We supply landing-gear sets to a large maker of ready-built model aircraft, which reopens our price every year. For its next 2.5 kg aircraft we need a self-contained electric retract unit: one unit swings one landing leg.

1. Swing the leg through 90 degrees, from square to the mounting face to parallel with it, within 1.5 s at 6 V. The leg weighs 80 g, taken at 100 mm from its hinge.
2. Give at least 0.245 N m at the hinge at stall on 6 V, anywhere in the swing.
3. Hold the leg at both ends without power. A landing puts 37 N along the leg and 1.1 N m about the hinge, either way when down. Play at the leg: 2 degrees at most.
4. Fit a bay 75 mm long, 40 mm wide and 30 mm deep from the outer mounting face. The hinge may stand 6 mm out of that face as it turns.
5. Weigh 45 g at most, with everything packed.
6. Mount by four countersunk M3 screws on 28 x 24 mm. Some airframes carry the unit by its back instead, on the same pattern; the set must allow both.
7. Take a leg of 3 mm wire, changed without opening the unit.
8. Run from the receiver at 4.5 to 6 V, through a three-way servo plug (2.54 mm pitch, 0.64 mm square pins), on servo pulses. Draw 0.8 A at most.
9. Cut the motor within 1 s of a jam.
10. Work off grass and dusty strips. Floats are not intended.
11. We take 30,000 units a year. This is a low-priced product and cost matters greatly. Motor and bearings must be stock sizes, and the drive must be testable before the unit is closed.

The unit's maker is a small-mechanism firm with moulding, casting, presswork, heading, bar and milling shops, gear cutting, grinding, printing and electronics assembly. It buys in forgings, springs, sintered parts, extrusions, rubber and fasteners.

## Design

**What the leg asks of the drive**

X runs from the closed end of the mounting flange to the tail, Y from its outer face inward, and Z along the hinge.

- Lifting: 0.08 kg × 9.81 × 0.1 m = 0.078 N m.
- Stall: 0.245 N m at the weakest point of the swing.
- Landing: 37 N along the leg and 1.1 N m about the hinge. This is over four times the stall torque, so the motor's drive train shouldn't carry it.

**Turning the leg and locking it**

| Choice | Options | Result |
|---|---|---|
| Drive to the hinge | Worm on a toothed sector of 9 mm radius | 1.1 / 0.009 = 122 N on the teeth at landing |
| | Screw, nut and plain radial slot | 1.1 / 0.018 = 61 N thrust on the screw at the ends, twice the stall thrust |
| | **The same slot, opening onto flats along the screw** | The landing load goes across the nut's pin; costs 1.5 mm of stroke at each end |
| Motor | Behind the screw | 18 + 2.5 + 10 + 1.2 = 31.7 mm deep; the bay has 30 |
| | **In line with the screw** | 67 mm long; the bay has 75 |
| Gearing | One 2.5:1 stage | About 0.12 N m at the hinge; too weak |
| | Three 2.5:1 stages | 21 mm at 8.8 mm/s = 2.4 s; too slow |
| | **Two 2.5:1 stages** | Strong and fast enough, and the output returns to the motor's axis |
| Gear supports | Bores in the plastic case | Centre distances depend on two mouldings |
| | **A metal housing and plate** | Close centres, and a drive that runs outside the case |
| Case | Tub with a lid on the back | The hinge bores lie across the pull, and the pivot can't drop into them |
| | **Two halves, split across the hinge** | The bores lie along the pull, and the works drop in from one side |

The hinge is at X 20.5, Y 9 and the screw at Y 18, a 9 mm crank. The nut moves 2 × (9 + 1.5) = 21 mm. An 8 mm crank would give 30.7 N × 8 mm = 0.246 N m, with nothing left for pin friction.

**Torque from motor to leg**

The motor is a stock N20 size: 1.6 mN m and 0.5 A at stall, 16,500 rpm at 6 V.

- Screw torque at stall: 1.6 × 6.25 × 0.97 (bridge and shunt) × 0.85 (gears) = 8.2 mN m.
- An M3 × 0.5 thread at friction 0.12 needs 0.267 mN m per newton, so the nut pushes 30.7 N.
- At mid swing, where the leverage is least, that is 30.7 × 9 = 0.28 N m before pin friction.
- Lifting takes at most 0.078 / 0.009 = 8.7 N, or 2.3 mN m at the screw. A third of stall, 2.7 mN m, is the working rating.
- Free nut speed is 2,640 rpm × 0.5 mm = 22 mm/s. Under the leg it is 22 × (1 − 2.3 / 8.2) = 15.8 mm/s, so the stroke takes 1.33 s.

The thread's lead angle is 3.4 degrees against a friction angle of nearly 8, so it also holds between the locks.

**Where a landing goes**

One way, the leg pushes a lock flat against the nut's pin. The contact is 11 mm from the hinge: 1.1 / 0.011 = 100 N. The flats overlap by 1.18 mm on two 3 mm cheeks, giving 14 MPa. The pin's ends carry the load into grooves in the case: 100 / (2 × 2.1 × 0.9) = 26 MPa. It puts no thrust on the thread.

The other way, the trunnion's flat top bears on a case ledge from Y 3 to Y 5. The mean lever is only 5 mm: 1.1 / 0.005 = 220 N, or 10 MPa over 2 × 11 mm. The pivot then sees about 210 N: 210 / (2 × 4.9 × 1.85) = 12 MPa in the case. The 37 N along the leg goes into the same bores: 37 / (2 × 4.9 × 1.85) = 2 MPa.

The trunnion is 11 mm wide and moulded round a brass pivot. The wire enters a 3.1 mm bore 16.8 mm deep, through the pivot. An M2.5 screw in the pivot's end clamps it.

**Gears in a slim neck**

Both stages have 8 and 20 teeth of module 0.3 on 4.2 mm centres. Shifting the pinions out by 0.55 modules frees their teeth of undercut. The contact ratio is 1.30, and 1.05 with every play against it (0.08 mm on the centres), so loose centres can't be allowed. One housing sets the screw bearing and the layshaft's front journal. One plate sets the motor and the rear journal.

A 683 ball bearing carries the screw. Hard polyurethane washers at both sides of its inner ring pass thrust and soften a jam. Each 0.8 mm washer is squeezed into 0.75 mm.

**Pieces at 30,000 a year**

| Piece | Material | Process and what it asks |
|---|---|---|
| Case halves, flange, spare plate | PA6-GF30 | Injection moulded; draft along the pull |
| Trunnion | PA6-GF30 | Moulded over the pivot; side cores for fork and wire bore |
| Pivot bush | Brass C360 | Turned, cross-drilled, tapped |
| Drive nut | Brass C360 | Turned, milled, tapped |
| Lead screw | 23MnB4 | Cold headed, thread rolled, seats ground |
| Layshaft | 11SMnPb30 | Turned, hobbed |
| Motor pinion, layshaft wheel, output gear | Brass C360 | Turned, hobbed |
| Gear housing | Zinc | Die-cast; bearing seat reamed, journal drilled |
| Gear plate | Brass C260 | Stamped; journal drilled from the motor's pilot hole |
| Control board | FR4 | Etched, reflowed |

Motor, bearing, washers, switches, screws, lead and plug are bought.

**Two ways to mount**

The flange is separate and bridges both case halves. Moulded onto them, it would be split down its middle, and its countersinks would lie across the pull. The case's back has pilots for a spare plate with the same 28 x 24 mm pattern. One length of screw, 2 x 7, suits both, so the user moves the four screws across.

**Board and wires**

The 33.8 x 8.4 mm board stands along the back wall. A finger on the nut closes a switch at each end, 0.3 mm before the stroke ends, with the pin already on its lock flat. The lead and two motor wires run behind the gear housing, whose guard keeps them off the layshaft wheel. The case pinches the lead at its exit. No wire moves with the leg.

**Assembly and service**

1. Fit plate and pinion to the motor, and the wheel to the layshaft.
2. Build screw, washers, bearing, housing and output gear. Add layshaft and motor, draw them together with one M1.6 x 12 screw, and run on the nut. The drive can now be tested.
3. Hook the trunnion over the pin and lower both into the lower half.
4. Insert the wired board with the nut at mid travel.
5. Close with the upper half and four screws from one side, then fit the flange.

To change a leg, take the unit out of the airframe and slacken the strut screw. The case stays shut.

**Check against the brief**

| Need | Verdict |
|---|---|
| 90 degrees in 1.5 s | 1.33 s calculated; to be tested |
| 0.245 N m at stall | 0.28 N m before pin friction, which may take 0.03 at most and has yet to be worked out; to be tested |
| Landing loads, unpowered | Locked at both ends; stresses above; to be tested |
| Play of 2 degrees | When down, (0.05 groove + 0.05 pivot) / 11 mm + 0.05 pivot / 5 mm = 1.1 degrees, before moulding tolerances, which must still be summed; to be tested |
| Bay 75 x 40 x 30 | Met: 67 x 35 x 26 |
| Hinge stands out 6 mm | Met: the 13.8 mm corner radius less 9 gives 4.8 mm |
| 45 g | Estimated at 38 to 40 g; to be weighed |
| Two mountings on 28 x 24 | Met: flange and spare plate both have the pattern |
| 3 mm wire, case shut | Met: 3.1 mm bore, clamped from outside |
| Supply, plug, 0.8 A | Met: 4.5 to 6 V, 0.6 A at most; the response to servo pulses awaits the firmware |
| Jam cut within 1 s | Specified at 0.5 s; firmware not yet written |
| Grass and dust | Not shown: the notch, throat and motor window are open; to be shielded, then tested |
| Stock motor and bearing, testable drive | Met: N20 and 683; the drive runs outside the case |
| Low price | Not costed; parts, tooling and assembly to be priced at 30,000 a year |

The weak spots are the short lever at the gear-down stop, the 0.85 mm of case wall behind the pin grooves, and the small reserve of gear contact. The case's bending at the stop and grooves must be worked out before release. Without seals, grit can reach the greased screw. That stays open until the notch and throat get a shield that clears the leg, and the motor window a cover; none is in the model yet.

design.py (build123d, millimetres) builds the pieces and their assembly, and ends with product, the parts list, where each made piece names the folder of its shop programs. Its other words: bodies: what moves as one, the first standing still; joins: how the copies of a body hold; joints: a tree, each at 0 in the pose drawn; stops: copies that meet at the end of a range; couples: gears, screws, belts and cables; followers: pushed along until they touch; cables: drawn only; order: each copy with the way it comes from, and how far; show: about six seconds of the product at work; beside: lies by the product; pushed: stays until it is moved on; part_of: the larger machine; yearly: how many are made in a year; spec: the ratings, loads, sizes and flows of such a product; drives: what moves each axis; tools: tool points with their payload; tolerances: datums, sizes and fits that matter, by piece. Part 1 of 2:

FILE: design.py
"""Servoless electric retract for model aircraft: one landing leg swung through 90 degrees by a motor, two spur stages and a lead screw, and locked at both ends.

Frame of the unit: X from the flange's closed end to the tail, Y from the flange's face into the case, Z along the pivot.
"""
from functools import cache
from math import acos, cos, degrees, pi, radians, sin, sqrt, tan

from build123d import *


# Mouldings
draft = 1
core_draft = 0.6
shut_draft = 4
wall, root_r, lead_in = 1.2, 0.2, 0.3

# Flange and spare plate; airframe face: four countersunk holes for M3 on 28 x 24
flange_l, flange_w, flange_t, flange_r = 33, 35, 3, 2.5
mount_l, mount_w, mount_d, mount_sink = 24, 28, 3.3, 6.2
notch_x, notch_w = 14.5, 12
flange_screws = [(2.6, 5.5), (27, 8.4)]
flange_screw_d, flange_head_d = 2, 3.8
flange_screw_l, flange_pilot_d = 7, 1.6  # one length for flange and spare plate
pilot_l, pilot_point = 5, 0.8
flange_peg = (11.5, 4)
peg_d, peg_l, peg_play = 2, 2, 0.15
plate_t = 2.5
back_x, back_l, back_w = 18.5, 20, 13  # the spare plate's small holes; the case's back takes the same pattern
back_hole_d = 2.2
ejector_marks, ejector_d, ejector_deep = [(5.2, 13.5), (12.5, 0)], 4.4, 0.1  # each has its twin across the spare plate's middle

# Case outside
length, depth, case_half = 67, 26, 8.2
case_corner_r, case_edge_r, throat_r = 2.5, 0.8, 4
blend_x, neck_x, gearbox_x = 32, 38, 43
tail_face, tail_y, tail_r = 12.8, 18.8, 7.5
bulge_y, bulge_r = 19.3, 7.9
boss_r, boss_end = 2.4, 16
window_l, window_w = 15, 7.4
lead_y, lead_grip = 23.9, 0.88  # the tapered exit squeezes the lead's cores by 12 to 23%

# Case screws: x, y and the height of the seat; the last one is in the tail
case_screws = [(2.5, 23.4, 6.3), (7.5, 6.2, 6.3), (34.2, 14.6, 6.3), (64.7, 16.1, 5)]
case_screw_d, case_bore_d = 1.6, 3.2
case_screw_l, tail_screw_l = 12, 10  # over two diameters of full thread in the lower half
case_pilot_d, case_clear_d = 1.28, 1.8
dowel_at, dowel_d, dowel_l = (2.5, 13.2), 1.8, 5  # taller than the board stands, so that it enters first
tongue_y, tongue_w, tongue_l = 20.7, 2.4, 1.5

# Trunnion and pivot; strut face: 3 mm wire
pivot_x, pivot_y, swing = 20.5, 9, 90
trunnion_w, hub_r, nose = 11, 5.8, 12.5
quadrant_r, horn_r, lock_corner_r, swing_gap = 12.7, 13.75, 0.4, 0.3
horn_heel, stop_l = (-12.3, 4.7), 2  # the horn's back meets the case at gear up, the flat top at gear down
fork_gap, fork_floor, barrel_room = 4.7, 7, 4.3
rub_d, rub_h = 8, 0.1
strut_d, strut_floor = 3.1, -4.3
pivot_d, pivot_play = 5, 0.1
knurl_d, knurl_l = 5.5, 8  # knurled all round and drawn smooth
clamp_d, clamp_l = 2.5, 8
room_half = 5.75

# Lead screw and nut. The nut's pin turns the trunnion by its slot, then runs on over a lock flat, which lies along the screw:
# the leg's load goes across the pin into the case's grooves, and none of it into the screw.
axis_y = 18
crank = axis_y - pivot_y
slot_angle = 90 + swing / 2
lock_travel = 1.5  # at each end, with the trunnion standing
stroke = round(2 * (crank * tan(radians(swing / 2)) + lock_travel), 3)
nut_x = pivot_x - stroke / 2
thread_d, pitch = 3, 0.5
screw_travel = 360 * stroke / pitch
pin_d, pin_play, pin_l = 4, 0.15, 14.4
pin_flats, groove_play = 3.2, 0.1
overrun = 0.3  # at each end of the pin's grooves, for braking
barrel_d, barrel_w, nut_flats = 5, 4.4, 4.5
finger_w, finger_l, finger_root_r = 1.5, 4.1, 1.6  # it presses the limit switches
tip_x, tip_d, tip_l, tip_play = 3.8, 2, 2.4, 0.15
thread_end = 34.5
collar_d, collar_l = 4.4, 0.75
bearing_x, bearing_bore, bearing_d, bearing_w = 37.2, 3, 7, 3
buffer_d, buffer_t, buffer_gap = 4.5, 0.8, 0.75  # a flat washer of hard polyurethane on the screw at each side of the inner ring, which slides between them
buffer_room_d = 5.7
seat_d, press, bearing_press, bearing_slip = 2, 0.02, 0.01, 0.008

# Gear train: two like stages, 6.25 to 1 in all; the contact ratio is 1.3, and 1.05 with every play and tolerance against it (0.08 on the centres)
module, pressure_angle, backlash = 0.3, 20, 0.015
pinion_teeth, wheel_teeth, shift = 8, 20, 0.55  # the pinions are shifted out, free of undercut, and the wheels in
topping, tip_gap = 0.15, 0.05  # off the pinions' tips, in modules, for a land; and between the wheels' tips and the pinions' roots
centres = module * (pinion_teeth + wheel_teeth) / 2
pinion_d = module * (pinion_teeth + 2 * (1 + shift - topping))
wheel_d = 2 * (centres - tip_gap) - module * (pinion_teeth + 2 * (shift - 1.25))
lay_angle = 33
lay_y, lay_z = axis_y + centres * sin(radians(lay_angle)), -centres * cos(radians(lay_angle))
journal_d, journal_play, journal_deep, lay_float = 1.2, 0.03, 1.45, 0.2
output_w, wheel_w, pinion_w = 1.5, 1.4, 1.8
pinion_bore = 0.95  # the shaft's knurl cuts into it

# Gearbox: the housing carries the screw's bearing and the layshaft's front journal, the plate the motor and the rear journal
gear_plate_r, gear_plate_t, gear_plate_front, gear_plate_back = 6.2, 1, 4.2, 4.6
pilot_play = 0.02  # on the motor's boss
nose_d, floor_t, cup_r, cup_h = 8.6, 2.2, 5.1, 4
gear_gap, guard_t = 0.2, 0.7  # the guard walls the wires off from the layshaft wheel
stud_d, stud_play, stud_slot = 1.2, 0.05, 1.4  # one stud locates the plate, and one clocks it in a slot
stud_circle, stud_angle = 8.5, -38
gearbox_screw_d, gearbox_screw_l, gearbox_head_d, gearbox_head_h = 1.6, 12, 3.2, 1.3
plate_screw_l, plate_head_d, gearbox_clear_d = 2.5, 2.4, 1.7

# Motor, size N20: two M1.6 holes 9 apart in its face, and two solder tabs, all midway between the flats
motor_x, motor_d, motor_flats, can_l, cap_l = 47, 12, 10, 14.2, 0.8
motor_boss_d, motor_boss_l, shaft_d, shaft_l = 4, 0.7, 1, 2.8
motor_holes, motor_thread_l, motor_hole_l = 9, 1.5, 2
armature_d, armature_l, motor_room = 7, 9, 0.3
terminal_w, terminal_z, terminal_l = 1.2, 3.8, 1.6

# Stations along the drive
collar_x = bearing_x - buffer_gap - collar_l
hub_x = bearing_x + bearing_w + buffer_gap
gear_plate_x = motor_x - gear_plate_t
cup_x = gear_plate_x - cup_h
floor_x = cup_x - floor_t
output_x = cup_x + 0.35
wheel_x = output_x + output_w + 0.45
layshaft_x = cup_x - journal_deep + 0.15
gearbox_screw_x = motor_x + motor_thread_l - gearbox_screw_l
motor_end = motor_x + can_l + cap_l
gear_room_r = wheel_d / 2 + gear_gap

# Board and limit switches
board_x, board_y, board_l, board_w, board_t = 4.8, 23, 33.8, 8.4, 0.6
parts_half, parts_y = 3.3, 25
switch_l, switch_w, switch_h = 3, 3.5, 2
plunger_w, plunger_h, plunger_z, plunger_out = 1.6, 0.8, 1.2, 1
plunger_stroke = 0.6  # at the end of the stroke; the switch closes halfway there, and the motor brakes in 0.25 mm
switch_reach = stroke / 2 + finger_w / 2 + plunger_out - plunger_stroke
channel_half, channel_y = 2.7, (22.4, 24.9)
lead_d, lead_pitch, motor_wire_d, motor_wire_z = 1, 1.05, 0.6, 2.1
pad_x = 37

# Servo plug, JR pattern: three sockets at 2.54 for 0.64 square pins
plug_l, plug_w, plug_t, plug_pitch, plug_key = 14, 7.8, 2.6, 2.54, 0.5

tilt = 22.7
plate_at, plate_turn = (70.9, -12.8), 10.4
loose_screw_at, loose_screw_turn = (36.6, -16.7), 12
plug_at, plug_turn, plug_lean = (133.7, 20.3), -13, 58
lead_curve = [((75, 22.3, 8), 6, 23), ((85, 24.1, 7.7), 9, 25), ((98, 25, 7), 0, 25), ((112, 23.8, 5.8), -8, 8)]  # place, heading and roll of the flat lead


def polar(r, angle):
    return r * cos(radians(angle)), r * sin(radians(angle))


def in_slot(along, across):
    """A point of the trunnion, measured along and across its drive slot."""
    return along * cos(radians(slot_angle)) - across * sin(radians(slot_angle)), along * sin(radians(slot_angle)) + across * cos(radians(slot_angle))


def corners(x0, x1, y0, y1):
    return [(x0, y0), (x1, y0), (x1, y1), (x0, y1)]


def pocket(points, deep, radius=0, taper=core_draft):
    """A drafted pocket that rises from the parting face."""
    with BuildPart() as p:
        with BuildSketch():
            Polygon(*points, align=None)
        extrude(amount=deep, taper=taper)
        if radius:
            fillet(p.edges().filter_by_position(Axis.Z, 0.1, deep + 0.1), radius)
    return p.part


def trough(x0, x1, radius, y0=0, y1=depth, y=axis_y, z=0):
    """A round-bottomed seat along X, about an axis at height z, with drafted ends and flats."""
    with BuildPart() as p:
        with BuildSketch(Plane.YZ.offset(x0 - 1)):
            with Locations((y, z)):
                Circle(radius)
            if z:
                spread = radius + (z + 1) * tan(radians(draft))
                Polygon((y - spread, -1), (y + spread, -1), (y + radius, z), (y - radius, z), align=None)
        extrude(amount=x1 - x0 + 2)
        add(pocket(corners(x0, x1, y0, y1), z + radius + 1), mode=Mode.INTERSECT)
    return p.part


def mouth(x0, x1, y0, y1, z=0, radius=0):
    """The lead-in round a pocket that begins at height z."""
    flare = lead_in + 0.1
    with BuildPart() as p:
        for high, grow in [(-1, flare + (z + 1) * tan(radians(core_draft))), (z - 0.1, flare), (z + flare + 0.05, -0.15)]:
            with BuildSketch(Plane.XY.offset(high)) as s:
                Polygon(*corners(x0 - grow, x1 + grow, y0 - grow, y1 + grow), align=None)
                if radius:
                    fillet(s.vertices(), radius + grow)
        loft(ruled=True)
    return p.part


def turned(*profile):
    """A solid of revolution about Z through (diameter, z) points."""
    with BuildPart() as p:
        with BuildSketch(Plane.XZ):
            Polygon(*[(d / 2, z) for d, z in profile], align=None)
        revolve(axis=Axis.Z)
    return p.part


def tail_section(x, y0, y1, half, front_r, back_r):
    """Half a section across X: flat on top between a front and a back arc."""
    with BuildSketch(Plane.YZ.offset(x)) as s:
        with BuildLine():
            Line((y0, -1), (y1, -1))
            Line((y1, -1), (y1, half - back_r))
            RadiusArc((y1, half - back_r), (y1 - back_r, half), -back_r)
            Line((y1 - back_r, half), (y0 + front_r, half))
            RadiusArc((y0 + front_r, half), (y0, half - front_r), -front_r)
            Line((y0, half - front_r), (y0, -1))
        make_face()
    return s.sketch


@cache
def case_skin(side):
    """The outside of a half, laid at +Z, as one solid: body, blend, neck, tail and screw boss. The lower half (side -1) bulges over the gears."""
    crown = 0.2
    body = (8, depth + 0.3, case_half + 0.1, 1.2, 1.2)
    tail, bulge = ((y - r - crown, y + r + crown, r, r, r) for y, r in ((tail_y, tail_r), (bulge_y, bulge_r)))
    neck = tail if side > 0 else bulge
    with BuildPart() as envelope:
        step = [] if side > 0 else [(motor_x - 0.3, *bulge), (motor_x + 0.2, *tail)]
        rows = [(blend_x, *body), (neck_x, 10.2, *neck[1:3], 6, neck[4]), (gearbox_x, *neck), *step, (length + 1, *tail)]
        loft([tail_section(*row) for row in rows], ruled=True)
        with BuildSketch(Plane.XY.offset(-1)):
            Polygon((-1, 0), (neck_x, 0), (neck_x, 9), (blend_x, 11), (blend_x, depth + 1), (-1, depth + 1), align=None)
        extrude(amount=case_half + 2)
    with BuildPart() as p:
        with BuildSketch() as wall_side:
            Polygon((0, 1), (flange_l, 1), (flange_l, tail_face), (length, tail_face), (length, depth), (0, depth), align=None)
            fillet(wall_side.vertices().sort_by_distance((flange_l, tail_face))[0], throat_r)
            fillet(wall_side.vertices().sort_by_distance((0, depth))[0], case_corner_r)
        extrude(amount=case_half, taper=draft)
        rim = p.faces().sort_by(Axis.Z)[-1].edges()
        fillet([e for e in rim if e.center().X < case_corner_r or e.center().Y > depth - 1], case_edge_r)
        add(envelope.part, mode=Mode.INTERSECT)
        with BuildSketch(Plane.XY.offset(case_half - 0.2).shift_origin((flange_screws[1][0], 0, case_half - 0.2))) as boss:
            with BuildLine():
                Polyline((0, boss_end), (0, 1), (boss_r, 1), (boss_r, boss_end - boss_r))
                RadiusArc((boss_r, boss_end - boss_r), (0, boss_end), -boss_r)
            make_face()
        revolve(axis=Axis((flange_screws[1][0], 0, case_half - 0.2), (0, 1, 0)))
        split(bisect_by=Plane.XZ.offset(-flange_t), keep=Keep.BOTTOM)
    return p.part


@cache
def case_openings():
    """The strut's way out through the throat, and the motor's window, in the half at +Z."""
    return [pocket(corners(flange_l - 2, neck_x, 2, tail_face - 0.8), room_half, taper=shut_draft),
            pocket(corners(motor_x - 0.15, motor_x + window_l + 0.1, tail_face - 1, tail_face + 2), window_w / 2, taper=shut_draft)]


def swing_room():
    """The outline of the trunnion's room, with its two stops"""
    ledge, rib_x, pilot_floor = board_y - 0.9, collar_x - 0.5, depth - pilot_l - 0.5
    hub_wall, down_stop = pivot_x - hub_r - swing_gap, pivot_x - hub_r
    heel = Vector(pivot_x, pivot_y) + Vector(horn_heel)
    back = (Vector(down_stop, pivot_y) - heel).normalized()
    outer, inner = heel - back * 1.2, heel + back * stop_l
    return [(down_stop, 2), (33.3, 2), (33.3, 11.6), (32.55, 14.6), (32.5, 17), (rib_x, 17), (rib_x, ledge), (30.6, ledge), (30.6, pilot_floor), (29.1, pilot_floor),
            (24.5, board_y + 0.1), (15, board_y + 0.1), (15, ledge), (10.6, ledge), (10.6, pilot_floor), (outer.X, pilot_floor), (outer.X, outer.Y),
            (inner.X, inner.Y), (hub_wall, 8.7), (hub_wall, flange_t + stop_l + 1), (down_stop, flange_t + stop_l)]


@cache
def case_rooms():
    """The rooms and seats that the core hollows out of the half at +Z"""
    rib_x, thrust_x, shoulder_x = collar_x - 0.4, bearing_x - 0.1, cup_x + 0.1
    plate_y = (axis_y - gear_plate_front - 0.1, axis_y + gear_plate_back + 0.1)
    cradle_r, plate_seat_r = motor_d / 2 + 0.05, gear_plate_r + 0.05
    slope = tan(radians(core_draft))
    reach, side = stroke / 2 + overrun + pin_d / 2, (pin_flats + groove_play) / 2
    track = (pivot_x - reach, pivot_x + reach, axis_y - side, axis_y + side)
    with BuildPart() as groove:
        with BuildSketch():
            with Locations((pivot_x, axis_y)):
                RectangleRounded(2 * reach, 2 * side + pin_l * slope, 1.2)
        extrude(amount=pin_l / 2 + 0.15, taper=core_draft)
    slot_x, slot_y = (board_x - 0.15, board_x + board_l + 0.15), (board_y - 0.09, board_y + board_t + 0.09)
    return [
        pocket(swing_room(), room_half, 0.3),
        groove.part,
        mouth(*track, room_half, 1.2),
        Pos(pivot_x + stroke / 2 + overrun, axis_y) * turned((0, -1), (barrel_d + 0.5, -1), (barrel_d + 0.4, barrel_w / 2 + 0.4), (0, barrel_w / 2 + 0.4)),
        pocket(corners(5.5, rib_x, axis_y - 1.8, parts_y), parts_half, 0.3),
        pocket(corners(*slot_x, *slot_y), board_w / 2 + 0.1),
        mouth(slot_x[0], 7, *slot_y),
        mouth(6.5, rib_x - 1, *slot_y, parts_half),
        pocket(corners(rib_x - 1, length - 1.5, *channel_y), channel_half),
        trough(tip_x - 0.5, 6, tip_d / 2),
        trough(rib_x - 0.2, bearing_x, collar_d / 2 + 0.2),
        trough(collar_x + collar_l - 0.2, bearing_x + 0.5, buffer_room_d / 2),
        trough(thrust_x, floor_x + 0.5, nose_d / 2 + 0.05),
        mouth(thrust_x, floor_x + 1, axis_y - 3.8, axis_y + 3.8),
        pocket(corners(thrust_x + 0.1, motor_x + 1, axis_y, channel_y[0] + 0.5), channel_half),
        trough(floor_x - 0.2, shoulder_x, plate_seat_r, *plate_y),
        trough(cup_x - 0.5, gear_plate_x + 0.3, cup_r + 0.1, plate_y[0] + 0.02, plate_y[1] - 0.02),
        trough(gear_plate_x - motor_room, motor_x + motor_room, plate_seat_r, *plate_y),
        trough(motor_x - 0.1, motor_end + motor_room, cradle_r, tail_face - 0.5, axis_y + motor_flats / 2 + 0.1),
        mouth(motor_end - 2, motor_end + motor_room, axis_y - 4.2, axis_y + 3),
        trough(motor_end - 0.5, motor_end + motor_boss_l + motor_room, motor_boss_d / 2 + 0.15),
        trough(motor_end - 2.5, length - 1.1, tail_r - 1.1, 19, channel_y[1] - 0.1, tail_y),
        pocket(corners(motor_end - 1, motor_end + terminal_l + motor_room, axis_y - terminal_w / 2 - 0.25, 20), terminal_z + 0.7, 0.4),
        pocket(corners(length - 2, length + 1, lead_y - lead_grip / 2, lead_y + lead_grip / 2), lead_pitch + lead_d / 2 + 0.1, taper=3),
        pocket(corners(wall + 0.1, 4.3, flange_t + wall, 10.6), 3.6, 0.5),
        pocket(corners(wall, 4.4, 9.2, 11.3), case_half - 1.6, 0.5),
        pocket([(wall, 15.1), (3.4, 15.1), (4.4, 14.1), (4.4, 13), (6.1, 13), (6.1, 15.4), (4.2, 15.9), (4.2, 20.8), (wall, 20.8)], case_half - 1.6, 0.4),
        pocket([(9.9, flange_t + wall), (13.2, flange_t + wall), (13.2, 8.2), (7.7, 11.9), (5.6, 11.9), (5.6, 8.6), (9.9, 8.6)], case_half - 1.6, 0.5),
        Pos(pivot_x, pivot_y) * turned((0, 1), (pivot_d + 0.6, 1), (pivot_d + 0.6, room_half), (pivot_d, room_half + 0.3), (pivot_d, case_half), (0, case_half)),
    ]


def core_pin(d, deep, point=0):
    """A blind hole along +Z with a lead-in at its mouth; over the length of its point it narrows to half."""
    end = [(d, deep - point), (d / 2, deep)] if point else [(d, deep)]
    return turned((0, -0.5), (d + 0.4, -0.5), (d + 0.4, 0), (d, lead_in), *end, (0, deep))


def peg(d, high):
    """A locating peg along +Z with a rounded root and a chamfered tip."""
    with BuildPart() as p:
        add(turned((0, 0), (d + 2 * root_r, 0), (d + 2 * root_r, root_r), (d, root_r), (d, high - 0.3), (d - 0.6, high), (0, high)))
        with Locations((0, 0, root_r)):
            Torus(d / 2 + root_r, root_r, mode=Mode.SUBTRACT)
    return p.part


def flange_side_holes():
    """Pilots for the flange screws and the hole for its peg, in the half at +Z"""
    holes = [(*at, flange_pilot_d, pilot_l) for at in flange_screws] + [(*flange_peg, peg_d + peg_play, wall + 0.1)]
    return [Pos(x, flange_t, z) * Rot(-90, 0, 0) * core_pin(d, deep) for x, z, d, deep in holes]


def back_side_holes():
    """Pilots and the peg hole for the spare plate, in the half at +Z"""
    holes = [(back_x + side * back_l / 2, flange_pilot_d, pilot_l, pilot_point) for side in (-1, 1)] + [(back_x, peg_d + peg_play, peg_l + 0.2)]
    return [Pos(x, depth, back_w / 2) * Rot(90, 0, 0) * core_pin(*sizes) for x, *sizes in holes]


def screw_seats():
    """Counterbores in the upper half."""
    return [Pos(x, y, seat) * turned((0, 0), (case_bore_d, 0), (case_bore_d + 0.1, 4), (0, 4)) for x, y, seat in case_screws]


def case_shell(side):
    with BuildPart() as p:
        add(case_skin(side))
        for room in case_rooms() + case_openings() + flange_side_holes() + back_side_holes():
            add(room, mode=Mode.SUBTRACT)
    return p.part


@cache
def make_upper_case():
    with BuildPart() as p:
        add(case_shell(1))
        add(screw_seats(), mode=Mode.SUBTRACT)
        add(trough(gearbox_screw_x - gearbox_head_h - 0.4, gear_plate_x + 0.3, gearbox_head_d / 2 + 0.2, z=motor_holes / 2), mode=Mode.SUBTRACT)  # for the gearbox screw and its rib
        for x, y, seat in case_screws:
            with Locations((x, y)):
                Cone(case_clear_d / 2 + 0.03, case_clear_d / 2 - 0.03, seat, align=(Align.CENTER, Align.CENTER, Align.MIN), mode=Mode.SUBTRACT)
        with Locations(dowel_at):
            add(core_pin(dowel_d + peg_play, dowel_l + 0.5), mode=Mode.SUBTRACT)
        add(pocket(corners(length - 2, length + 1, tongue_y - (tongue_w + peg_play) / 2, tongue_y + (tongue_w + peg_play) / 2), tongue_l + peg_play), mode=Mode.SUBTRACT)
    return p.part


@cache
def make_lower_case():
    with BuildPart() as p:
        add(case_shell(-1))
        add(trough(wheel_x - 0.4, gear_plate_x + 0.3, gear_room_r, y=lay_y, z=-lay_z), mode=Mode.SUBTRACT)  # for the layshaft wheel
        add(pocket(corners(cup_x - 0.5, wheel_x, lay_y - 1.8, lay_y + 2.3), -lay_z + 1.8, 0.3), mode=Mode.SUBTRACT)  # for its pinion
        add(pocket(corners(floor_x - 0.25, gear_plate_x + 0.4, lay_y, lay_y + gear_room_r + guard_t + 0.15), -lay_z + 0.15), mode=Mode.SUBTRACT)  # for the guard
        add(pocket(corners(floor_x - 0.25, floor_x + 1, axis_y - 1.4, axis_y + 1.4), gear_plate_r + 0.3), mode=Mode.SUBTRACT)  # for the housing's gate mark
        for (x, y, seat), long in zip(case_screws, 3 * [case_screw_l] + [tail_screw_l]):
            with Locations((x, y)):
                add(core_pin(case_pilot_d, long - seat + 0.6), mode=Mode.SUBTRACT)
        mirror(about=Plane.XY, mode=Mode.REPLACE)
        with Locations(dowel_at):
            add(peg(dowel_d, dowel_l))
        add(pocket(corners(length - 1.1, length, tongue_y - tongue_w / 2, tongue_y + tongue_w / 2), tongue_l))
    return p.part


def mounting_plate(thick):
    """The outline and the four airframe holes, countersunk on top."""
    with BuildPart() as p:
        with BuildSketch():
            RectangleRounded(flange_l, flange_w, flange_r)
        extrude(amount=thick, taper=draft)
        with Locations((0, 0, thick)):
            with GridLocations(mount_l, mount_w, 2, 2):
                CounterSinkHole(mount_d / 2, mount_sink / 2, counter_sink_angle=90)
    return p.part


@cache
def make_flange():
    with BuildPart() as p:
        add(mounting_plate(flange_t))
        with BuildSketch() as notch:
            Polygon(*corners(notch_x - flange_l / 2, flange_l, -notch_w / 2, notch_w / 2), align=None)
            fillet(notch.vertices(), 2 * root_r)
        extrude(amount=flange_t, taper=-draft, mode=Mode.SUBTRACT)
        with Locations(*[(x - flange_l / 2, side * z, flange_t) for x, z in flange_screws for side in (-1, 1)]):
            CounterSinkHole(flange_screw_d / 2 + 0.1, flange_head_d / 2, counter_sink_angle=90)
        with Locations(*[(flange_peg[0] - flange_l / 2, side * flange_peg[1]) for side in (-1, 1)]):
            add(peg(peg_d, wall + 0.3), rotation=(180, 0, 0))
    return p.part


@cache
def make_spare_plate():
    with BuildPart() as p:
        add(mounting_plate(plate_t))
        with Locations(Plane((back_x - flange_l / 2, 0, 0), x_dir=(1, 0, 0), z_dir=(0, 0, -1))):
            with GridLocations(back_l, back_w, 2, 2):
                CounterSinkHole(back_hole_d / 2, flange_head_d / 2, counter_sink_angle=90)  # sunk from below
        with Locations(*[(side * x, side * y, plate_t) for x, y in ejector_marks for side in (-1, 1)]):
            Hole(ejector_d / 2, ejector_deep)
        with Locations((back_x - flange_l / 2, 0, plate_t)):
            with GridLocations(0, back_w, 1, 2):
                add(peg(peg_d, peg_l))
    return p.part


@cache
def trunnion_blank():
    """The trunnion's full outline, drafted both ways from its middle."""
    half = pin_d / 2 - 0.02
    lock = crank - pin_flats / 2 + fork_gap / 2 * tan(radians(core_draft))  # the lock flats, square to each other
    corner, tip = lock + half * sqrt(2), sqrt(horn_r ** 2 - lock ** 2)
    heel = (nose, sqrt(quadrant_r ** 2 - nose ** 2))
    with BuildPart() as p:
        with BuildSketch() as outline:
            with BuildLine():
                Polyline((0, -hub_r), (nose, -hub_r), heel)
                RadiusArc(heel, polar(quadrant_r, slot_angle - 25), -quadrant_r)
                Polyline(polar(quadrant_r, slot_angle - 25), (-lock, tip), (-lock, corner), in_slot(crank - 0.2, -half))
                ThreePointArc(in_slot(crank - 0.2, -half), in_slot(crank - 0.2 - half, 0), in_slot(crank - 0.2, half))
                Polyline(in_slot(crank - 0.2, half), (-corner, lock), (-tip, lock), horn_heel, (-hub_r, 0))
                RadiusArc((-hub_r, 0), (0, -hub_r), -hub_r)
            make_face()
            fillet([outline.vertices().sort_by_distance(at)[0] for at in ((-lock, corner), (-corner, lock))], lock_corner_r)
        extrude(amount=trunnion_w / 2, taper=core_draft)
        with BuildSketch(Plane.XY.offset(trunnion_w / 2)):
            Circle(rub_d / 2)
        extrude(amount=rub_h, taper=30)
        rim = quadrant_r - 1.4
        with BuildSketch(Plane.XY.offset(trunnion_w / 2)) as panel:  # sunk panels and cores in the sides
            Circle(rim)
            Polygon(*corners(0.7, rim, -hub_r + 1.4, rim), align=None, mode=Mode.INTERSECT)
            Circle(hub_r - 0.8, mode=Mode.SUBTRACT)
            fillet(panel.vertices(), 0.5)
        extrude(amount=-1.6, taper=draft, mode=Mode.SUBTRACT)
        with BuildSketch(Plane.XY.offset(trunnion_w / 2)) as cores:
            Polygon(*corners(5.2, 9.8, -4.4, -2.8), align=None)
            Polygon((5.2, 2.8), (10.4, 2.8), (9.2, 5.7), (3, 5.7), align=None)
            fillet(cores.vertices(), 0.5)
        extrude(amount=1 - trunnion_w / 2, taper=draft, mode=Mode.SUBTRACT)
        fillet(p.edges().filter_by_position(Axis.Z, 0.99, 1.01), 0.3)
        mirror(about=Plane.XY)
    return p.part


@cache
def fork_core(reach=20):
    """The gap between the cheeks, where screw and nut pass"""
    x, y = in_slot(crank, 0)
    with BuildPart() as p:
        with BuildSketch(Plane.XY.offset(-trunnion_w / 2)):
            with BuildLine():
                Polyline((x + barrel_room, y - 0.1), (x + barrel_room + 0.1, fork_floor), (nose + 1, fork_floor), (nose + 2, reach), (-horn_r - 2, reach), (-horn_r - 1, -0.5), (x - 0.1, -0.5), (x, y - barrel_room))
                RadiusArc((x, y - barrel_room), (x + barrel_room, y - 0.1), -barrel_room)
            make_face()
        extrude(amount=trunnion_w)
        with BuildSketch(Plane.YZ):
            spread = fork_gap / 2 + (reach + 1) * tan(radians(core_draft))
            Polygon((-1, -fork_gap / 2), (reach, -spread), (reach, spread), (-1, fork_gap / 2), align=None)
        extrude(amount=reach, both=True, mode=Mode.INTERSECT)
    return p.part


def strut_core(reach=nose + 1):
    """The strut's bore, with a lead-in."""
    return Rot(0, 90, 0) * turned((0, strut_floor), (strut_d, strut_floor), (strut_d, nose - 0.3), (strut_d + 0.6, nose), (strut_d + 0.6, reach), (0, reach))


def pivot_outline():
    """Half the pivot bush as (diameter, z), from its middle to its end."""
    d = pivot_d - pivot_play
    return [(knurl_d, knurl_l / 2), (d, knurl_l / 2), (d, case_half - 0.3), (d - 0.6, case_half), (0, case_half)]


def pivot_blank():
    half = pivot_outline()
    return turned(*[(d, -z) for d, z in reversed(half)], *half)


@cache
def make_trunnion():
    with BuildPart() as p:
        add(trunnion_blank())
        add(fork_core(), mode=Mode.SUBTRACT)
        add(pivot_blank(), mode=Mode.SUBTRACT)
        add(strut_core(), mode=Mode.SUBTRACT)
    return p.part


@cache
def make_pivot_bush():
    with BuildPart() as p:
        add(pivot_blank())
        Cylinder(clamp_d / 2, 2 * case_half, mode=Mode.SUBTRACT)  # M2.5 from both ends, for the strut screw
        Cylinder(strut_d / 2, 2 * knurl_d, rotation=(0, 90, 0), mode=Mode.SUBTRACT)
    return p.part


nut_blank_d = 2 * finger_l + 0.4


def nut_outline():
    """Half the drive nut's turned blank as (diameter, z), from its middle to the end of its pin."""
    d = pin_d - pin_play
    return [(nut_blank_d, barrel_w / 2), (d, barrel_w / 2), (d, pin_l / 2 - 0.3), (d - 0.6, pin_l / 2), (0, pin_l / 2)]


@cache
def barrel_outline():
    """The nut between the cheeks: a round with two flats, and the finger."""
    with BuildSketch() as s:
        Circle(barrel_d / 2)
        Rectangle(finger_w, finger_l, align=(Align.CENTER, Align.MIN))
        fillet([v for v in s.vertices() if 1 < v.Y < barrel_d / 2], finger_root_r)
        Rectangle(nut_flats, 3 * finger_l, mode=Mode.INTERSECT)
    return s.sketch


@cache
def make_drive_nut():
    half = nut_outline()
    with BuildPart() as p:
        add(turned(*[(d, -z) for d, z in reversed(half)], *half))
        extrude(barrel_outline(), amount=pin_l, both=True, mode=Mode.INTERSECT)
        for side in (-1, 1):  # the pins' flats bear on the lock flats and in the grooves
            with BuildSketch(Plane.XY.offset(side * barrel_w / 2)):
                with GridLocations(0, pin_flats + 1, 1, 2):
                    Rectangle(pin_d, 1)
            extrude(amount=side * pin_l, mode=Mode.SUBTRACT)
        Cylinder(thread_d / 2, 2 * barrel_d, rotation=(0, 90, 0), mode=Mode.SUBTRACT)
    return p.part


def screw_outline():
    """The lead screw as (diameter, z) from its tip: journal, thread, run-out, collar, seat of bearing and buffers, gear seat."""
    d, blank, end = tip_d - tip_play, thread_d - 0.65 * pitch, output_x + output_w
    seat, bearing_seat = seat_d + press, bearing_bore - bearing_slip
    stations = [(0, tip_x), (d - 0.4, tip_x), (d, tip_x + 0.2), (d, tip_x + tip_l), (thread_d, tip_x + tip_l + 0.6), (thread_d, thread_end), (blank, thread_end + 0.2),
                (blank, collar_x), (collar_d, collar_x), (collar_d, collar_x + collar_l), (bearing_seat, collar_x + collar_l), (bearing_seat, hub_x - 0.3),
                (bearing_bore - 0.3, hub_x), (seat, hub_x), (seat, end - 0.3), (seat - 0.3, end), (0, end)]
    return [(d, x - tip_x) for d, x in stations]


@cache
def make_lead_screw():
    with BuildPart() as p:
        add(turned(*screw_outline()))
    return p.part


@cache
def gear_outline(teeth, shift, outside):
    """Involute spur teeth, the first one on +X."""
    alpha = radians(pressure_angle)
    pitch_r, tip = module * teeth / 2, outside / 2
    base, root = pitch_r * cos(alpha), pitch_r + module * (shift - 1.25)
    thick = module * (pi / 2 + 2 * shift * tan(alpha)) - backlash

    def half_angle(r):
        roll = acos(min(base / r, 1))
        return degrees(thick / 2 / pitch_r + tan(alpha) - alpha - tan(roll) + roll)

    foot = max(base, root)
    flank = [foot + (tip - foot) * f for f in (0, 0.15, 0.4, 0.7, 1)]
    with BuildSketch() as s:
        with BuildLine():
            for middle in (360 * k / teeth for k in range(teeth)):
                for side in (-1, 1):
                    points = [polar(r, middle + side * half_angle(r)) for r in flank]
                    ThreePointArc(*points[:3])
                    ThreePointArc(*points[2:])
                    if root < foot:
                        Line(polar(root, middle + side * half_angle(foot)), points[0])
                CenterArc((0, 0), tip, middle - half_angle(tip), 2 * half_angle(tip))
                CenterArc((0, 0), root, middle + half_angle(foot), 360 / teeth - 2 * half_angle(foot))
        make_face()
    return s.sketch


def gear_bore(d, long):
    """A through bore with a lead-in at z = 0."""
    return turned((0, 0), (d * 1.2, 0), (d, d * 0.1), (d, long), (0, long))


@cache
def make_motor_pinion():
    with BuildPart() as p:
        extrude(gear_outline(pinion_teeth, shift, pinion_d), amount=pinion_w)
        add(gear_bore(pinion_bore, pinion_w), mode=Mode.SUBTRACT)
    return p.part


@cache
def make_layshaft_wheel():
    with BuildPart() as p:
        extrude(gear_outline(wheel_teeth, -shift, wheel_d), amount=wheel_w)
        add(gear_bore(seat_d, wheel_w), mode=Mode.SUBTRACT)
    return p.part


output_hub_l = output_x - hub_x


@cache
def make_output_gear():
    with BuildPart() as p:
        with BuildSketch():
            Circle(collar_d / 2)
        extrude(amount=output_hub_l)
        extrude(Plane.XY.offset(output_hub_l) * gear_outline(wheel_teeth, -shift, wheel_d), amount=output_w)
        add(gear_bore(seat_d, output_hub_l + output_w), mode=Mode.SUBTRACT)
    return p.part


layshaft_teeth = (cup_x + lay_float / 2 - layshaft_x, wheel_x - layshaft_x)


def layshaft_outline():
    """The layshaft's blank as (diameter, z): journal, pinion, wheel seat, journal."""
    d, seat = journal_d - journal_play, seat_d + press
    start, stop = layshaft_teeth
    shoulder, end = gear_plate_x - lay_float / 2 - layshaft_x, motor_x - lay_float / 2 - 0.03 - layshaft_x
    return [(0, 0), (d - 0.2, 0), (d, 0.1), (d, start), (pinion_d, start), (pinion_d, stop), (seat, stop), (seat, shoulder - 0.3), (seat - 0.3, shoulder),
            (d, shoulder), (d, end - 0.1), (d - 0.2, end), (0, end)]


@cache
def make_layshaft():
    start, stop = layshaft_teeth
    with BuildPart() as p:
        add(turned(*layshaft_outline()))
        with BuildSketch(Plane.XY.offset(start)):
            Circle(centres)
            add(gear_outline(pinion_teeth, shift, pinion_d), mode=Mode.SUBTRACT)
        extrude(amount=stop - start, mode=Mode.SUBTRACT)
    return p.part


# Gear plate and gear housing are drawn along the drive, the motor toward +Z
journal_at = polar(centres, lay_angle)
studs_at = [polar(stud_circle / 2, stud_angle + half_turn) for half_turn in (0, 180)]
plate_screw_at, gearbox_screw_at = (motor_holes / 2, 0), (-motor_holes / 2, 0)


def flatted_round(radius):
    """The section of the gearbox: a round between a front and a back flat."""
    with BuildSketch() as s:
        Circle(radius)
        Polygon(*corners(-motor_d, motor_d, -gear_plate_front, gear_plate_back), align=None, mode=Mode.INTERSECT)
    return s.sketch


@cache
def make_gear_plate():
    with BuildPart() as p:
        with BuildSketch() as s:
            add(flatted_round(gear_plate_r))
            fillet(s.vertices().filter_by(lambda v: abs(v.Y) > 1), 0.8)
            Circle((motor_boss_d + pilot_play) / 2, mode=Mode.SUBTRACT)
            with Locations(journal_at):
                Circle(journal_d / 2, mode=Mode.SUBTRACT)
            with Locations(studs_at[0]):
                Circle(stud_d / 2, mode=Mode.SUBTRACT)
            with Locations(studs_at[1]):
                SlotOverall(stud_slot, stud_d, rotation=stud_angle, mode=Mode.SUBTRACT)
            with Locations(gearbox_screw_at):
                Circle(gearbox_clear_d / 2, mode=Mode.SUBTRACT)
        extrude(amount=gear_plate_t)
        with Locations(Plane(plate_screw_at, x_dir=(1, 0, 0), z_dir=(0, 0, -1))):
            CounterSinkHole(gearbox_clear_d / 2, plate_head_d / 2, counter_sink_angle=90)
    return p.part


def drafted(section, start, stop, taper=core_draft):
    """The section raised from z = start to z = stop, drawing in by the taper."""
    with BuildPart() as p:
        extrude(Plane.XY.offset(start) * section, amount=stop - start, taper=taper)
    return p.part


def screw_rib(width):
    """A section that reaches from the axis round the gearbox screw."""
    with BuildSketch() as s:
        with Locations((gearbox_screw_at[0] / 2, 0)):
            SlotCenterToCenter(motor_holes / 2, width)
    return s.sketch


bearing_seat_z = (bearing_x - floor_x, bearing_x + bearing_w - floor_x)


def bearing_core():
    """The bearing's seat as cast, with its lead-in and with stock for the reamer."""
    (front, back), d = bearing_seat_z, bearing_d - 0.3
    return turned((0, front - 1), (bearing_d + 0.5, front - 1), (bearing_d + 0.4, front), (d + 0.1, front + 0.3), (d, back), (0, back))


@cache
def housing_casting():
    """The gear housing as cast; it parts at the floor's front face, z = 0."""
    top, way_w = floor_t + cup_h, gearbox_clear_d + 0.1
    with BuildSketch() as guard:
        with Locations(journal_at):
            Circle(gear_room_r + guard_t)
            Rectangle(2 * centres, 2 * centres, align=(Align.MAX, Align.MIN), mode=Mode.INTERSECT)
    with BuildPart() as p:
        add(drafted(flatted_round(gear_plate_r), 0, floor_t))
        add(drafted(flatted_round(cup_r), 0, top, draft))
        for section in (screw_rib(gearbox_head_d + 0.1), guard.sketch):
            add(drafted(section, 0, top))
        add(turned((0, 0), (nose_d, 0), (nose_d - 0.1, bearing_seat_z[0]), (0, bearing_seat_z[0])))
        add(drafted(screw_rib(gearbox_head_d + 0.1), 0, gearbox_screw_x - floor_x))
        with Locations((0, 0), journal_at):
            add(turned((0, floor_t), (2 * gear_room_r - 0.15, floor_t), (2 * gear_room_r + 0.15, top), (0, top)), mode=Mode.SUBTRACT)
        add(turned((0, 0), (buffer_room_d, 0), (buffer_room_d + 0.1, floor_t), (0, floor_t)), mode=Mode.SUBTRACT)
        for end in (gearbox_screw_x - floor_x, top):
            add(drafted(screw_rib(way_w), 0, end, -core_draft), mode=Mode.SUBTRACT)
        add(bearing_core(), mode=Mode.SUBTRACT)
        with Locations(*[(*at, top) for at in studs_at]):
            d = stud_d - stud_play
            add(turned((0, 0), (d, 0), (d, gear_plate_t - 0.45), (d - 0.4, gear_plate_t - 0.15), (0, gear_plate_t - 0.15)))
    return p.part


@cache
def make_gear_housing():
    with BuildPart() as p:
        add(housing_casting())
        with Locations((0, 0, bearing_seat_z[1])):
            Cylinder((bearing_d - bearing_press) / 2, bearing_w, align=(Align.CENTER, Align.CENTER, Align.MAX), mode=Mode.SUBTRACT)
        with Locations((*journal_at, floor_t)):
            add(turned((0, 0), (journal_d, 0), (journal_d, -journal_deep), (0, -journal_deep - 0.3 * journal_d)), mode=Mode.SUBTRACT)
    return p.part


@cache
def make_board():
    with BuildPart() as p:
        with BuildSketch():
            with Locations((board_l / 2, 0)):
                Rectangle(board_l, board_w)
        extrude(amount=board_t)
    return p.part


# Bought parts

def make_bearing_inner():
    with BuildPart() as p:
        add(turned((bearing_bore, 0), (4.3, 0), (4.3, bearing_w), (bearing_bore, bearing_w)))
    return p.part


def make_bearing_outer():
    with BuildPart() as p:
        add(turned((4.4, 0.3), (5.7, 0.3), (5.7, 0), (bearing_d, 0), (bearing_d, bearing_w), (5.7, bearing_w), (5.7, bearing_w - 0.3), (4.4, bearing_w - 0.3)))
    return p.part


def make_buffer():
    with BuildPart() as p:
        with BuildSketch():
            Circle(buffer_d / 2)
            Circle(bearing_bore / 2, mode=Mode.SUBTRACT)
        extrude(amount=buffer_t / 2, both=True)
    return p.part


def motor_section():
    with BuildSketch() as s:
        Circle(motor_d / 2)
        Rectangle(2 * motor_d, motor_flats, mode=Mode.INTERSECT)
    return s.sketch


def make_motor_can():
    with BuildPart() as p:
        extrude(motor_section(), amount=-can_l)
        Cylinder(motor_boss_d / 2, motor_boss_l, align=(Align.CENTER, Align.CENTER, Align.MIN))
        add(turned((0, -can_l), (armature_d + 0.5, -can_l), (armature_d + 0.5, -2.5), (shaft_d + 0.04, -2.5), (shaft_d + 0.04, 1), (0, 1)), mode=Mode.SUBTRACT)
        with GridLocations(motor_holes, 0, 2, 1):
            Hole(gearbox_screw_d / 2, motor_hole_l)
        for side in (-1, 1):
            with BuildSketch(Plane((0, side * motor_flats / 2, -can_l / 2), x_dir=(0, 0, 1), z_dir=(0, side, 0))):
                with GridLocations(0, 4.4, 1, 2):
                    SlotOverall(4.5, 0.5)  # crimps that hold the magnets
            extrude(amount=-0.25, mode=Mode.SUBTRACT)
    return p.part


def make_motor_cap():
    with BuildPart() as p:
        extrude(motor_section(), amount=-cap_l)
        with Locations((0, 0, -cap_l)):
            Cylinder(motor_boss_d / 2, motor_boss_l, align=(Align.CENTER, Align.CENTER, Align.MAX))
            with GridLocations(2 * terminal_z, 0, 2, 1):
                Box(0.3, terminal_w, terminal_l, align=(Align.CENTER, Align.CENTER, Align.MAX))
    return p.part


def make_motor_rotor():
    with BuildPart() as p:
        add(turned((0, 0.1 - can_l), (2, 0.1 - can_l), (2, -3 - armature_l), (armature_d, -3 - armature_l), (armature_d, -3), (2, -3), (2, -2.6),
                   (shaft_d, -2.6), (shaft_d, shaft_l - 0.1), (shaft_d - 0.2, shaft_l), (0, shaft_l)))
    return p.part


def make_switch_body():
    """Stands on z = 0; the plunger leaves its face x = 0 toward +X."""
    with BuildPart() as p:
        Box(switch_l, switch_w, switch_h, align=(Align.MAX, Align.CENTER, Align.MIN))
        with Locations((0, 0, plunger_z)):
            Box(plunger_out + 1, plunger_w + 0.06, plunger_h + 0.06, align=(Align.MAX, Align.CENTER, Align.CENTER), mode=Mode.SUBTRACT)
        with Locations((-switch_l / 2, 0)):
            Box(0.8, switch_w + 1.4, 0.15, align=(Align.CENTER, Align.CENTER, Align.MIN))  # solder tabs
    return p.part


def make_switch_plunger():
    with BuildPart() as p:
        with Locations((0, 0, plunger_z)):
            Box(2 * plunger_out, plunger_w, plunger_h)
        fillet(p.edges().filter_by(Axis.Z).group_by(Axis.X)[-1], 0.4)
    return p.part


def make_plug():
    """The wires enter at x = 0; the lances lie on top."""
    with BuildPart() as p:
        Box(plug_l, plug_w, plug_t, align=(Align.MIN, Align.CENTER, Align.CENTER))
        chamfer(p.edges().filter_by(Axis.X).group_by(Axis.Z)[0], plug_key)
        with Locations((9.6, 0, plug_t / 2)):
            Box(1.6, plug_w, 1.2, mode=Mode.SUBTRACT)
        with GridLocations(0, plug_pitch, 1, 3):
            Box(plug_l - 1, 1.7, 1.6, align=(Align.MIN, Align.CENTER, Align.CENTER), mode=Mode.SUBTRACT)
            Box(plug_l, 0.9, 0.9, align=(Align.MIN, Align.CENTER, Align.CENTER), mode=Mode.SUBTRACT)
            with Locations((8.2, 0, plug_t / 2)):
                Box(1.2, 1.5, 0.6)
    return p.part


def make_plug_contact():
    with BuildPart() as p:
        with Locations((plug_l - 1, 0)):
            Box(10, 1.7, 1.4, align=(Align.MAX, Align.CENTER, Align.CENTER))
            Box(6, 0.64, 0.64, align=(Align.MAX, Align.CENTER, Align.CENTER), mode=Mode.SUBTRACT)
    return p.part


def cross_recess(across, deep):
    """A cross recess that sinks from z = 0."""
    with BuildPart() as p:
        with BuildSketch():
            Rectangle(across, across / 4)
            Rectangle(across / 4, across)
        extrude(amount=-deep)
        add(turned((0, 0), (across, 0), (across / 3, -deep), (0, -deep)), mode=Mode.INTERSECT)
    return p.part


def pan_screw(d, long, head_d, head_h, point):
    with BuildPart() as p:
        add(turned((0, -long), (d - point, -long), (d, point - long), (d, 0), (head_d, 0), (head_d, head_h), (0, head_h)))
        fillet(p.edges().sort_by(Axis.Z)[-1], head_h / 2)
        with Locations((0, 0, head_h)):
            add(cross_recess(0.55 * head_d, 0.7 * head_h), mode=Mode.SUBTRACT)
    return p.part


def make_case_screw():
    return pan_screw(case_screw_d, case_screw_l, 3.04, 1.3, 1.2)


def make_tail_screw():
    return pan_screw(case_screw_d, tail_screw_l, 3.04, 1.3, 1.2)


def make_strut_screw():
    return pan_screw(clamp_d, clamp_l, 5, 2.1, 0.4)


def make_gearbox_screw():
    return pan_screw(gearbox_screw_d, gearbox_screw_l, gearbox_head_d, gearbox_head_h, 0.2)


def countersunk_screw(d, long, head_d, point):
    with BuildPart() as p:
        add(turned((0, -long), (d - point, -long), (d, point - long), (d, (d - head_d) / 2), (head_d, 0), (0, 0)))
        add(cross_recess(0.58 * head_d, 0.29 * head_d), mode=Mode.SUBTRACT)
    return p.part


def make_flange_screw():
    return countersunk_screw(flange_screw_d, flange_screw_l, flange_head_d, pilot_point)


def make_plate_screw():
    return countersunk_screw(gearbox_screw_d, plate_screw_l, plate_head_d, 0.2)


# Places
rest = Pos(0, 0, flange_t * sin(radians(tilt)) + flange_w / 2 * cos(radians(tilt))) * Rot(-tilt, 0, 0)
toward_tail, toward_nose = Rot(0, 90, 0), Rot(0, -90, 0)
plug_place = Pos(*plug_at, plug_w / 2 * sin(radians(plug_lean)) + (plug_t / 2 - plug_key) * cos(radians(plug_lean))) * Rot(0, 0, plug_turn) * Rot(-plug_lean, 0, 0)
loose_screw_lean = 8
loose_screw_place = Pos(*loose_screw_at, 2.48) * Rot(0, 0, loose_screw_turn) * Rot(loose_screw_lean - 90, 0, 0)


def on_drive(x, turn=0):
    return rest * Pos(x, axis_y) * toward_tail * Rot(0, 0, turn)


def on_layshaft(x, turn=0):
    return rest * Pos(x, lay_y, lay_z) * toward_tail * Rot(0, 0, lay_angle + turn)


def switch_place(side, pressed=0):
    """side -1: the gear-up switch; 1: the gear-down switch, nearest the motor."""
    return rest * Location(Plane((pivot_x + side * (switch_reach + pressed), board_y, 0), x_dir=(-side, 0, 0), z_dir=(0, -1, 0)))

if __name__ == "__main__":
    case_screw, flange_screw, contact = make_case_screw(), make_flange_screw(), make_plug_contact()
    switch_body, plunger = make_switch_body(), make_switch_plunger()
    assembly = Compound(children=[
        rest * make_lower_case(),  # Lower case-1
        rest * make_upper_case(),  # Upper case-1
        *[rest * Pos(*seat) * case_screw for seat in case_screws[:-1]],  # Case screw
        rest * Pos(*case_screws[-1]) * make_tail_screw(),  # Tail screw-1
        rest * Pos(flange_l / 2, flange_t) * Rot(90, 0, 0) * make_flange(),  # Flange-1
        *[rest * Pos(x, 0, side * z) * Rot(90, 0, 0) * Rot(0, 0, 45) * flange_screw for x, z in flange_screws for side in (1, -1)],  # Flange screw
        rest * Pos(pivot_x, pivot_y) * make_trunnion(),  # Trunnion-1
        rest * Pos(pivot_x, pivot_y) * make_pivot_bush(),  # Pivot bush-1
        rest * Pos(nut_x, axis_y) * make_drive_nut(),  # Drive nut-1
        on_drive(tip_x) * make_lead_screw(),  # Lead screw-1
        on_drive(bearing_x) * make_bearing_inner(),  # Bearing inner ring-1
        on_drive(bearing_x) * make_bearing_outer(),  # Bearing outer ring-1
        *[on_drive(x) * make_buffer() for x in (bearing_x - buffer_gap / 2, hub_x - buffer_gap / 2)],  # Buffer
        on_drive(floor_x) * make_gear_housing(),  # Gear housing-1
        on_drive(gear_plate_x) * make_gear_plate(),  # Gear plate-1
        on_drive(gearbox_screw_x) * Pos(*gearbox_screw_at) * Rot(180, 0, 0) * make_gearbox_screw(),  # Gearbox screw-1
        on_drive(gear_plate_x) * Pos(*plate_screw_at) * Rot(180, 0, 0) * make_plate_screw(),  # Plate screw-1
        on_drive(hub_x, lay_angle + 180 / wheel_teeth) * make_output_gear(),  # Output gear-1
        on_layshaft(layshaft_x) * make_layshaft(),  # Layshaft-1
        on_layshaft(wheel_x, 180 / wheel_teeth) * make_layshaft_wheel(),  # Layshaft wheel-1
        on_drive(motor_x - shaft_l + pinion_w, lay_angle) * Rot(180, 0, 0) * make_motor_pinion(),  # Motor pinion-1
        rest * Pos(motor_x, axis_y) * toward_nose * make_motor_can(),  # Motor can-1
        rest * Pos(motor_x + can_l, axis_y) * toward_nose * make_motor_cap(),  # Motor end cap-1
        rest * Pos(motor_x, axis_y) * toward_nose * make_motor_rotor(),  # Motor rotor-1
        rest * Pos(board_x, board_y) * Rot(-90, 0, 0) * make_board(),  # Control board-1
        *[switch_place(side) * switch_body for side in (-1, 1)],  # Limit switch
        switch_place(-1, plunger_stroke) * plunger,  # Switch plunger-1
        switch_place(1) * plunger,  # Switch plunger-2
        plug_place * make_plug(),  # Servo plug-1
        *[plug_place * Pos(0, k * plug_pitch) * contact for k in (-1, 0, 1)],  # Plug contact
        Pos(*plate_at) * Rot(0, 0, plate_turn + 90) * make_spare_plate(),  # Spare plate-1
        loose_screw_place * make_strut_screw(),  # Strut screw-1
    ])


def at(x, y, z=0, place=rest):
    return list((place * Pos(x, y, z)).position)


def way(x, y, z, place=rest):
    return list(Vector(at(x, y, z, place)) - place.position)


def wire(d, finish, *points):
    return {"d": d, "finish": finish, "through": [["case", point, heading] for point, heading in points]}


def lead_wire(k, finish):
    z, run = k * lead_pitch, channel_y[1] - lead_d / 2 - 0.2
    loose = [Pos(*point) * Rot(0, 0, heading) * Rot(0, 3, 0) * Rot(-roll, 0, 0) for point, heading, roll in lead_curve]
    return wire(lead_d, finish,
                (at(pad_x, board_y + board_t + lead_d / 2, z), way(1, 0, 0)),
                (at(floor_x, run, z), way(1, 0, 0)),
                (at(motor_x, run, z), way(1, 0, 0)),
                (at(motor_end, lead_y, z), way(1, 0, 0)),
                (at(length + 0.5, lead_y, z), way(1, 0, 0)),
                *[(at(0, 0, z, place), way(1, 0, 0, place)) for place in loose],
                (at(-7, -k * lead_pitch, 0, plug_place), way(1, 0, 0, plug_place)),
                (at(3, -k * plug_pitch, 0, plug_place), way(1, 0, 0, plug_place)))


def motor_wire(side, finish):
    """From its pad, beside the lead and round the end cap to a motor terminal."""
    run, z = channel_y[1] - motor_wire_d / 2 - 0.1, side * motor_wire_z
    return wire(motor_wire_d, finish,
                (at(pad_x, board_y + board_t + motor_wire_d / 2, z), way(1, 0, 0)),
                (at(floor_x - 0.3, run, z), way(1, 0, 0)),
                (at(motor_x, run, z), way(1, 0, 0)),
                (at(motor_end - 1.5, run - 0.3, z), way(1, 0, 0)),
                (at(motor_end + 1, axis_y + 3.6, side * (terminal_z - 0.8)), way(0, -1, side * 0.35)),
                (at(motor_end + 1, axis_y + terminal_w / 2, side * terminal_z), way(0, -1, 0)))


nylon = {"material": "PA6-GF30", "finish": "#262626 plastic"}
motor = "N20 brushed DC motor 6 V 16500 rpm, stall 1.6 mN m at 0.5 A, knurled 1 mm shaft"
switch = "SMD side-push detector switch 3.5 x 3 x 2, 12 V 50 mA, 1 mm travel, closes at 0.3"
plug = "JR servo plug, 3 way, 2.54 pitch, 3 A"
nose_way, tail_way, lid_way = way(-1, 0, 0), way(1, 0, 0), way(0, 0, 1)

product = {
    "name": "Servoless electric retract, landing gear actuator for model aircraft",
    "yearly": 30000,
    "pieces": {
        "Lower case": {"folder": "lower_case", **nylon},
        "Upper case": {"folder": "upper_case", **nylon},
        "Flange": {"folder": "flange", **nylon},
        "Spare plate": {"folder": "spare_plate", **nylon},
        "Trunnion": {"folder": "trunnion", **nylon},
        "Pivot bush": {"folder": "pivot_bush", "material": "brass C360", "finish": "brass"},
        "Drive nut": {"folder": "drive_nut", "material": "brass C360", "finish": "brass",
                      "threads": [{"male": False, "d": thread_d, "pitch": pitch, "from": [-nut_flats / 2, 0, 0], "to": [nut_flats / 2, 0, 0]}]},
        "Lead screw": {"folder": "lead_screw", "material": "bolt steel 23MnB4", "finish": "steel",
                       "threads": [{"male": True, "d": thread_d, "pitch": pitch, "from": [0, 0, tip_l], "to": [0, 0, thread_end - tip_x]}]},
        "Output gear": {"folder": "output_gear", "material": "brass C360", "finish": "brass"},
        "Layshaft": {"folder": "layshaft", "material": "free-cutting steel 11SMnPb30", "finish": "steel"},
        "Layshaft wheel": {"folder": "layshaft_wheel", "material": "brass C360", "finish": "brass"},
        "Motor pinion": {"folder": "motor_pinion", "material": "brass C360", "finish": "brass"},
        "Gear housing": {"folder": "gear_housing", "material": "zinc", "finish": "zinc"},
        "Gear plate": {"folder": "gear_plate", "material": "brass C260", "finish": "brass"},
        "Control board": {"folder": "control_board", "material": "FR4", "finish": "green plastic"},
        "Bearing inner ring": {"bought": "BEARING 683"},
        "Bearing outer ring": {"bought": "BEARING 683"},
        "Buffer": {"bought": "flat polyurethane buffer washer 3 x 4.5 x 0.8, 95 Shore A", "material": "TPU", "finish": "black rubber", "grams": 0.01},
        "Motor can": {"bought": motor, "finish": "chrome", "material": "steel", "grams": 3.6,
                      "threads": [{"male": False, "d": gearbox_screw_d, "pitch": 0.35, "from": [x, 0, 0], "to": [x, 0, -motor_hole_l]} for x, y in (plate_screw_at, gearbox_screw_at)]},
        "Motor end cap": {"bought": motor, "finish": "black plastic", "material": "plastic", "grams": 0.3},
        "Motor rotor": {"bought": motor, "finish": "steel", "material": "steel", "grams": 1.6},
        "Limit switch": {"bought": switch, "finish": "black plastic", "material": "plastic", "grams": 0.05},
        "Switch plunger": {"bought": switch, "finish": "white plastic", "material": "plastic", "grams": 0.01},
        "Servo plug": {"bought": plug, "finish": "black plastic", "material": "plastic", "grams": 0.2},
        "Plug contact": {"bought": plug, "finish": "gold", "material": "brass", "grams": 0.06},
        "Case screw": {"bought": "TAPPING 1.6x12", "finish": "blackened steel"},
        "Tail screw": {"bought": "TAPPING 1.6x10", "finish": "blackened steel"},
        "Flange screw": {"bought": "countersunk cross-head thread-forming screw for plastics 2 x 7", "finish": "zinc steel", "material": "steel", "grams": 0.2,
                         "threads": [{"male": True, "d": flange_screw_d, "pitch": -0.6, "from": [0, 0, -1], "to": [0, 0, -flange_screw_l]}]},
        "Gearbox screw": {"bought": "ISO7045 M1.6x12", "finish": "zinc steel"},
        "Plate screw": {"bought": "countersunk cross-head precision screw M1.6 x 2.5, head 2.4, with a thread lock patch", "finish": "zinc steel", "material": "steel", "grams": 0.04,
                        "threads": [{"male": True, "d": gearbox_screw_d, "pitch": 0.35, "from": [0, 0, -0.4], "to": [0, 0, -plate_screw_l]}]},
        "Strut screw": {"bought": "ISO7045 M2.5x8", "finish": "zinc steel"},
    },
    "bodies": {
        "case": ["Lower case-1"],
        "trunnion": ["Trunnion-1", "Pivot bush-1"],
        "nut": ["Drive nut-1"],
        "screw": ["Lead screw-1", "Buffer-1", "Bearing inner ring-1", "Buffer-2", "Output gear-1"],
        "layshaft": ["Layshaft-1", "Layshaft wheel-1"],
        "rotor": ["Motor rotor-1", "Motor pinion-1"],
        "up plunger": ["Switch plunger-1"],
        "down plunger": ["Switch plunger-2"],
    },
    "joins": [
        ["Trunnion-1", "Pivot bush-1", "overmould"],
        ["Bearing outer ring-1", "Gear housing-1", "press"],
        ["Output gear-1", "Lead screw-1", "press"],
        ["Layshaft wheel-1", "Layshaft-1", "press"],
        ["Motor pinion-1", "Motor rotor-1", "press"],  # on a knurl that is drawn smooth
        ["Limit switch-1", "Control board-1", "solder"],
        ["Limit switch-2", "Control board-1", "solder"],
    ],
    "joints": [  # the nut ranges between the limit switches; the grooves' ends stop it 0.3 further out
        {"name": "swing", "type": "hinge", "on": "case", "moves": "trunnion", "at": at(pivot_x, pivot_y), "axis": way(0, 0, -1), "range": [0, swing]},
        {"name": "nut", "type": "slide", "on": "case", "moves": "nut", "at": at(nut_x, axis_y), "axis": tail_way, "range": [0, stroke]},
        {"name": "screw", "type": "hinge", "on": "case", "moves": "screw", "at": at(bearing_x, axis_y), "axis": nose_way, "range": [0, screw_travel]},
        {"name": "layshaft", "type": "hinge", "on": "case", "moves": "layshaft", "at": at(wheel_x, lay_y, lay_z), "axis": nose_way},
        {"name": "rotor", "type": "hinge", "on": "case", "moves": "rotor", "at": at(motor_x, axis_y), "axis": nose_way},
        {"name": "up switch", "type": "slide", "on": "case", "moves": "up plunger", "at": at(0, 0, plunger_z, switch_place(-1)), "axis": tail_way, "range": [plunger_stroke - plunger_out, plunger_stroke]},
        {"name": "down switch", "type": "slide", "on": "case", "moves": "down plunger", "at": at(0, 0, plunger_z, switch_place(1)), "axis": tail_way, "range": [0, plunger_out]},
    ],
    "stops": [{"joint": "swing", "at": angle, "between": ["Trunnion-1", "Lower case-1"]} for angle in (0, swing)],
    "couples": [  # thread, gears, fork and journals are greased for life; the grease isn't a piece
        {"follows": "nut", "drive": "screw", "ratio": pitch / 360, "between": ["Drive nut-1", "Lead screw-1"]},
        {"follows": "layshaft", "drive": "screw", "ratio": -wheel_teeth / pinion_teeth, "between": ["Layshaft-1", "Output gear-1"]},
        {"follows": "rotor", "drive": "layshaft", "ratio": -wheel_teeth / pinion_teeth, "between": ["Motor pinion-1", "Layshaft wheel-1"]},
    ],
    "followers": [
        {"joint": "swing", "between": ["Trunnion-1", "Drive nut-1"], "pushed": True},
        {"joint": "up switch", "between": ["Switch plunger-1", "Drive nut-1"], "toward": 1},
        {"joint": "down switch", "between": ["Switch plunger-2", "Drive nut-1"], "toward": -1},
    ],
    # At 6 V, after bridge and shunt (97%) and both gear stages (85%): peak is the stall, rated a third of it, speed is without load.
    # The thread (friction 0.12) makes these 10 and 31 N and 22 mm a second at the nut: 0.09 and 0.27 N m on the trunnion at mid swing, more toward the ends.
    "drives": [{"joint": "screw", "by": ["Motor can-1", "Motor rotor-1"], "rated": 0.0027, "peak": 0.0082, "speed": 15840, "brake": False}],
    "tools": [{"on": "Trunnion-1", "at": at(pivot_x + nose, pivot_y), "payload_kg": 0.65}],  # 80 g at 100 mm; this is its moment at the bore's mouth
    # Supply: 4.5 to 6 V, 0.6 A at most, from the receiver on the lead's red and brown cores (3 A plug); 3.3 V, 5 mA for the logic from U2 on the board.
    # Command: the receiver's pulse on the orange core, to U1. There is no stop button: the switches, the current cut-out and a 10 s timer stop the motor.
    # Motor: 0.5 A at stall, from the bridge Q1 to Q4 (4 A), on the red and black motor wires. U1 reads its current on the shunt R13 and cuts a stall after 0.5 s.
    # The bridge shorts the motor to stop; the lock flats hold the leg at both ends, the self-locking lead screw between them.
    # Limit switches: soldered to the board, read by U1 on one analogue input.
    "cables": [lead_wire(1, "#6b2a14 plastic"), lead_wire(0, "#d8280f plastic"), lead_wire(-1, "#f59a12 plastic"), motor_wire(1, "red plastic"), motor_wire(-1, "black plastic")],
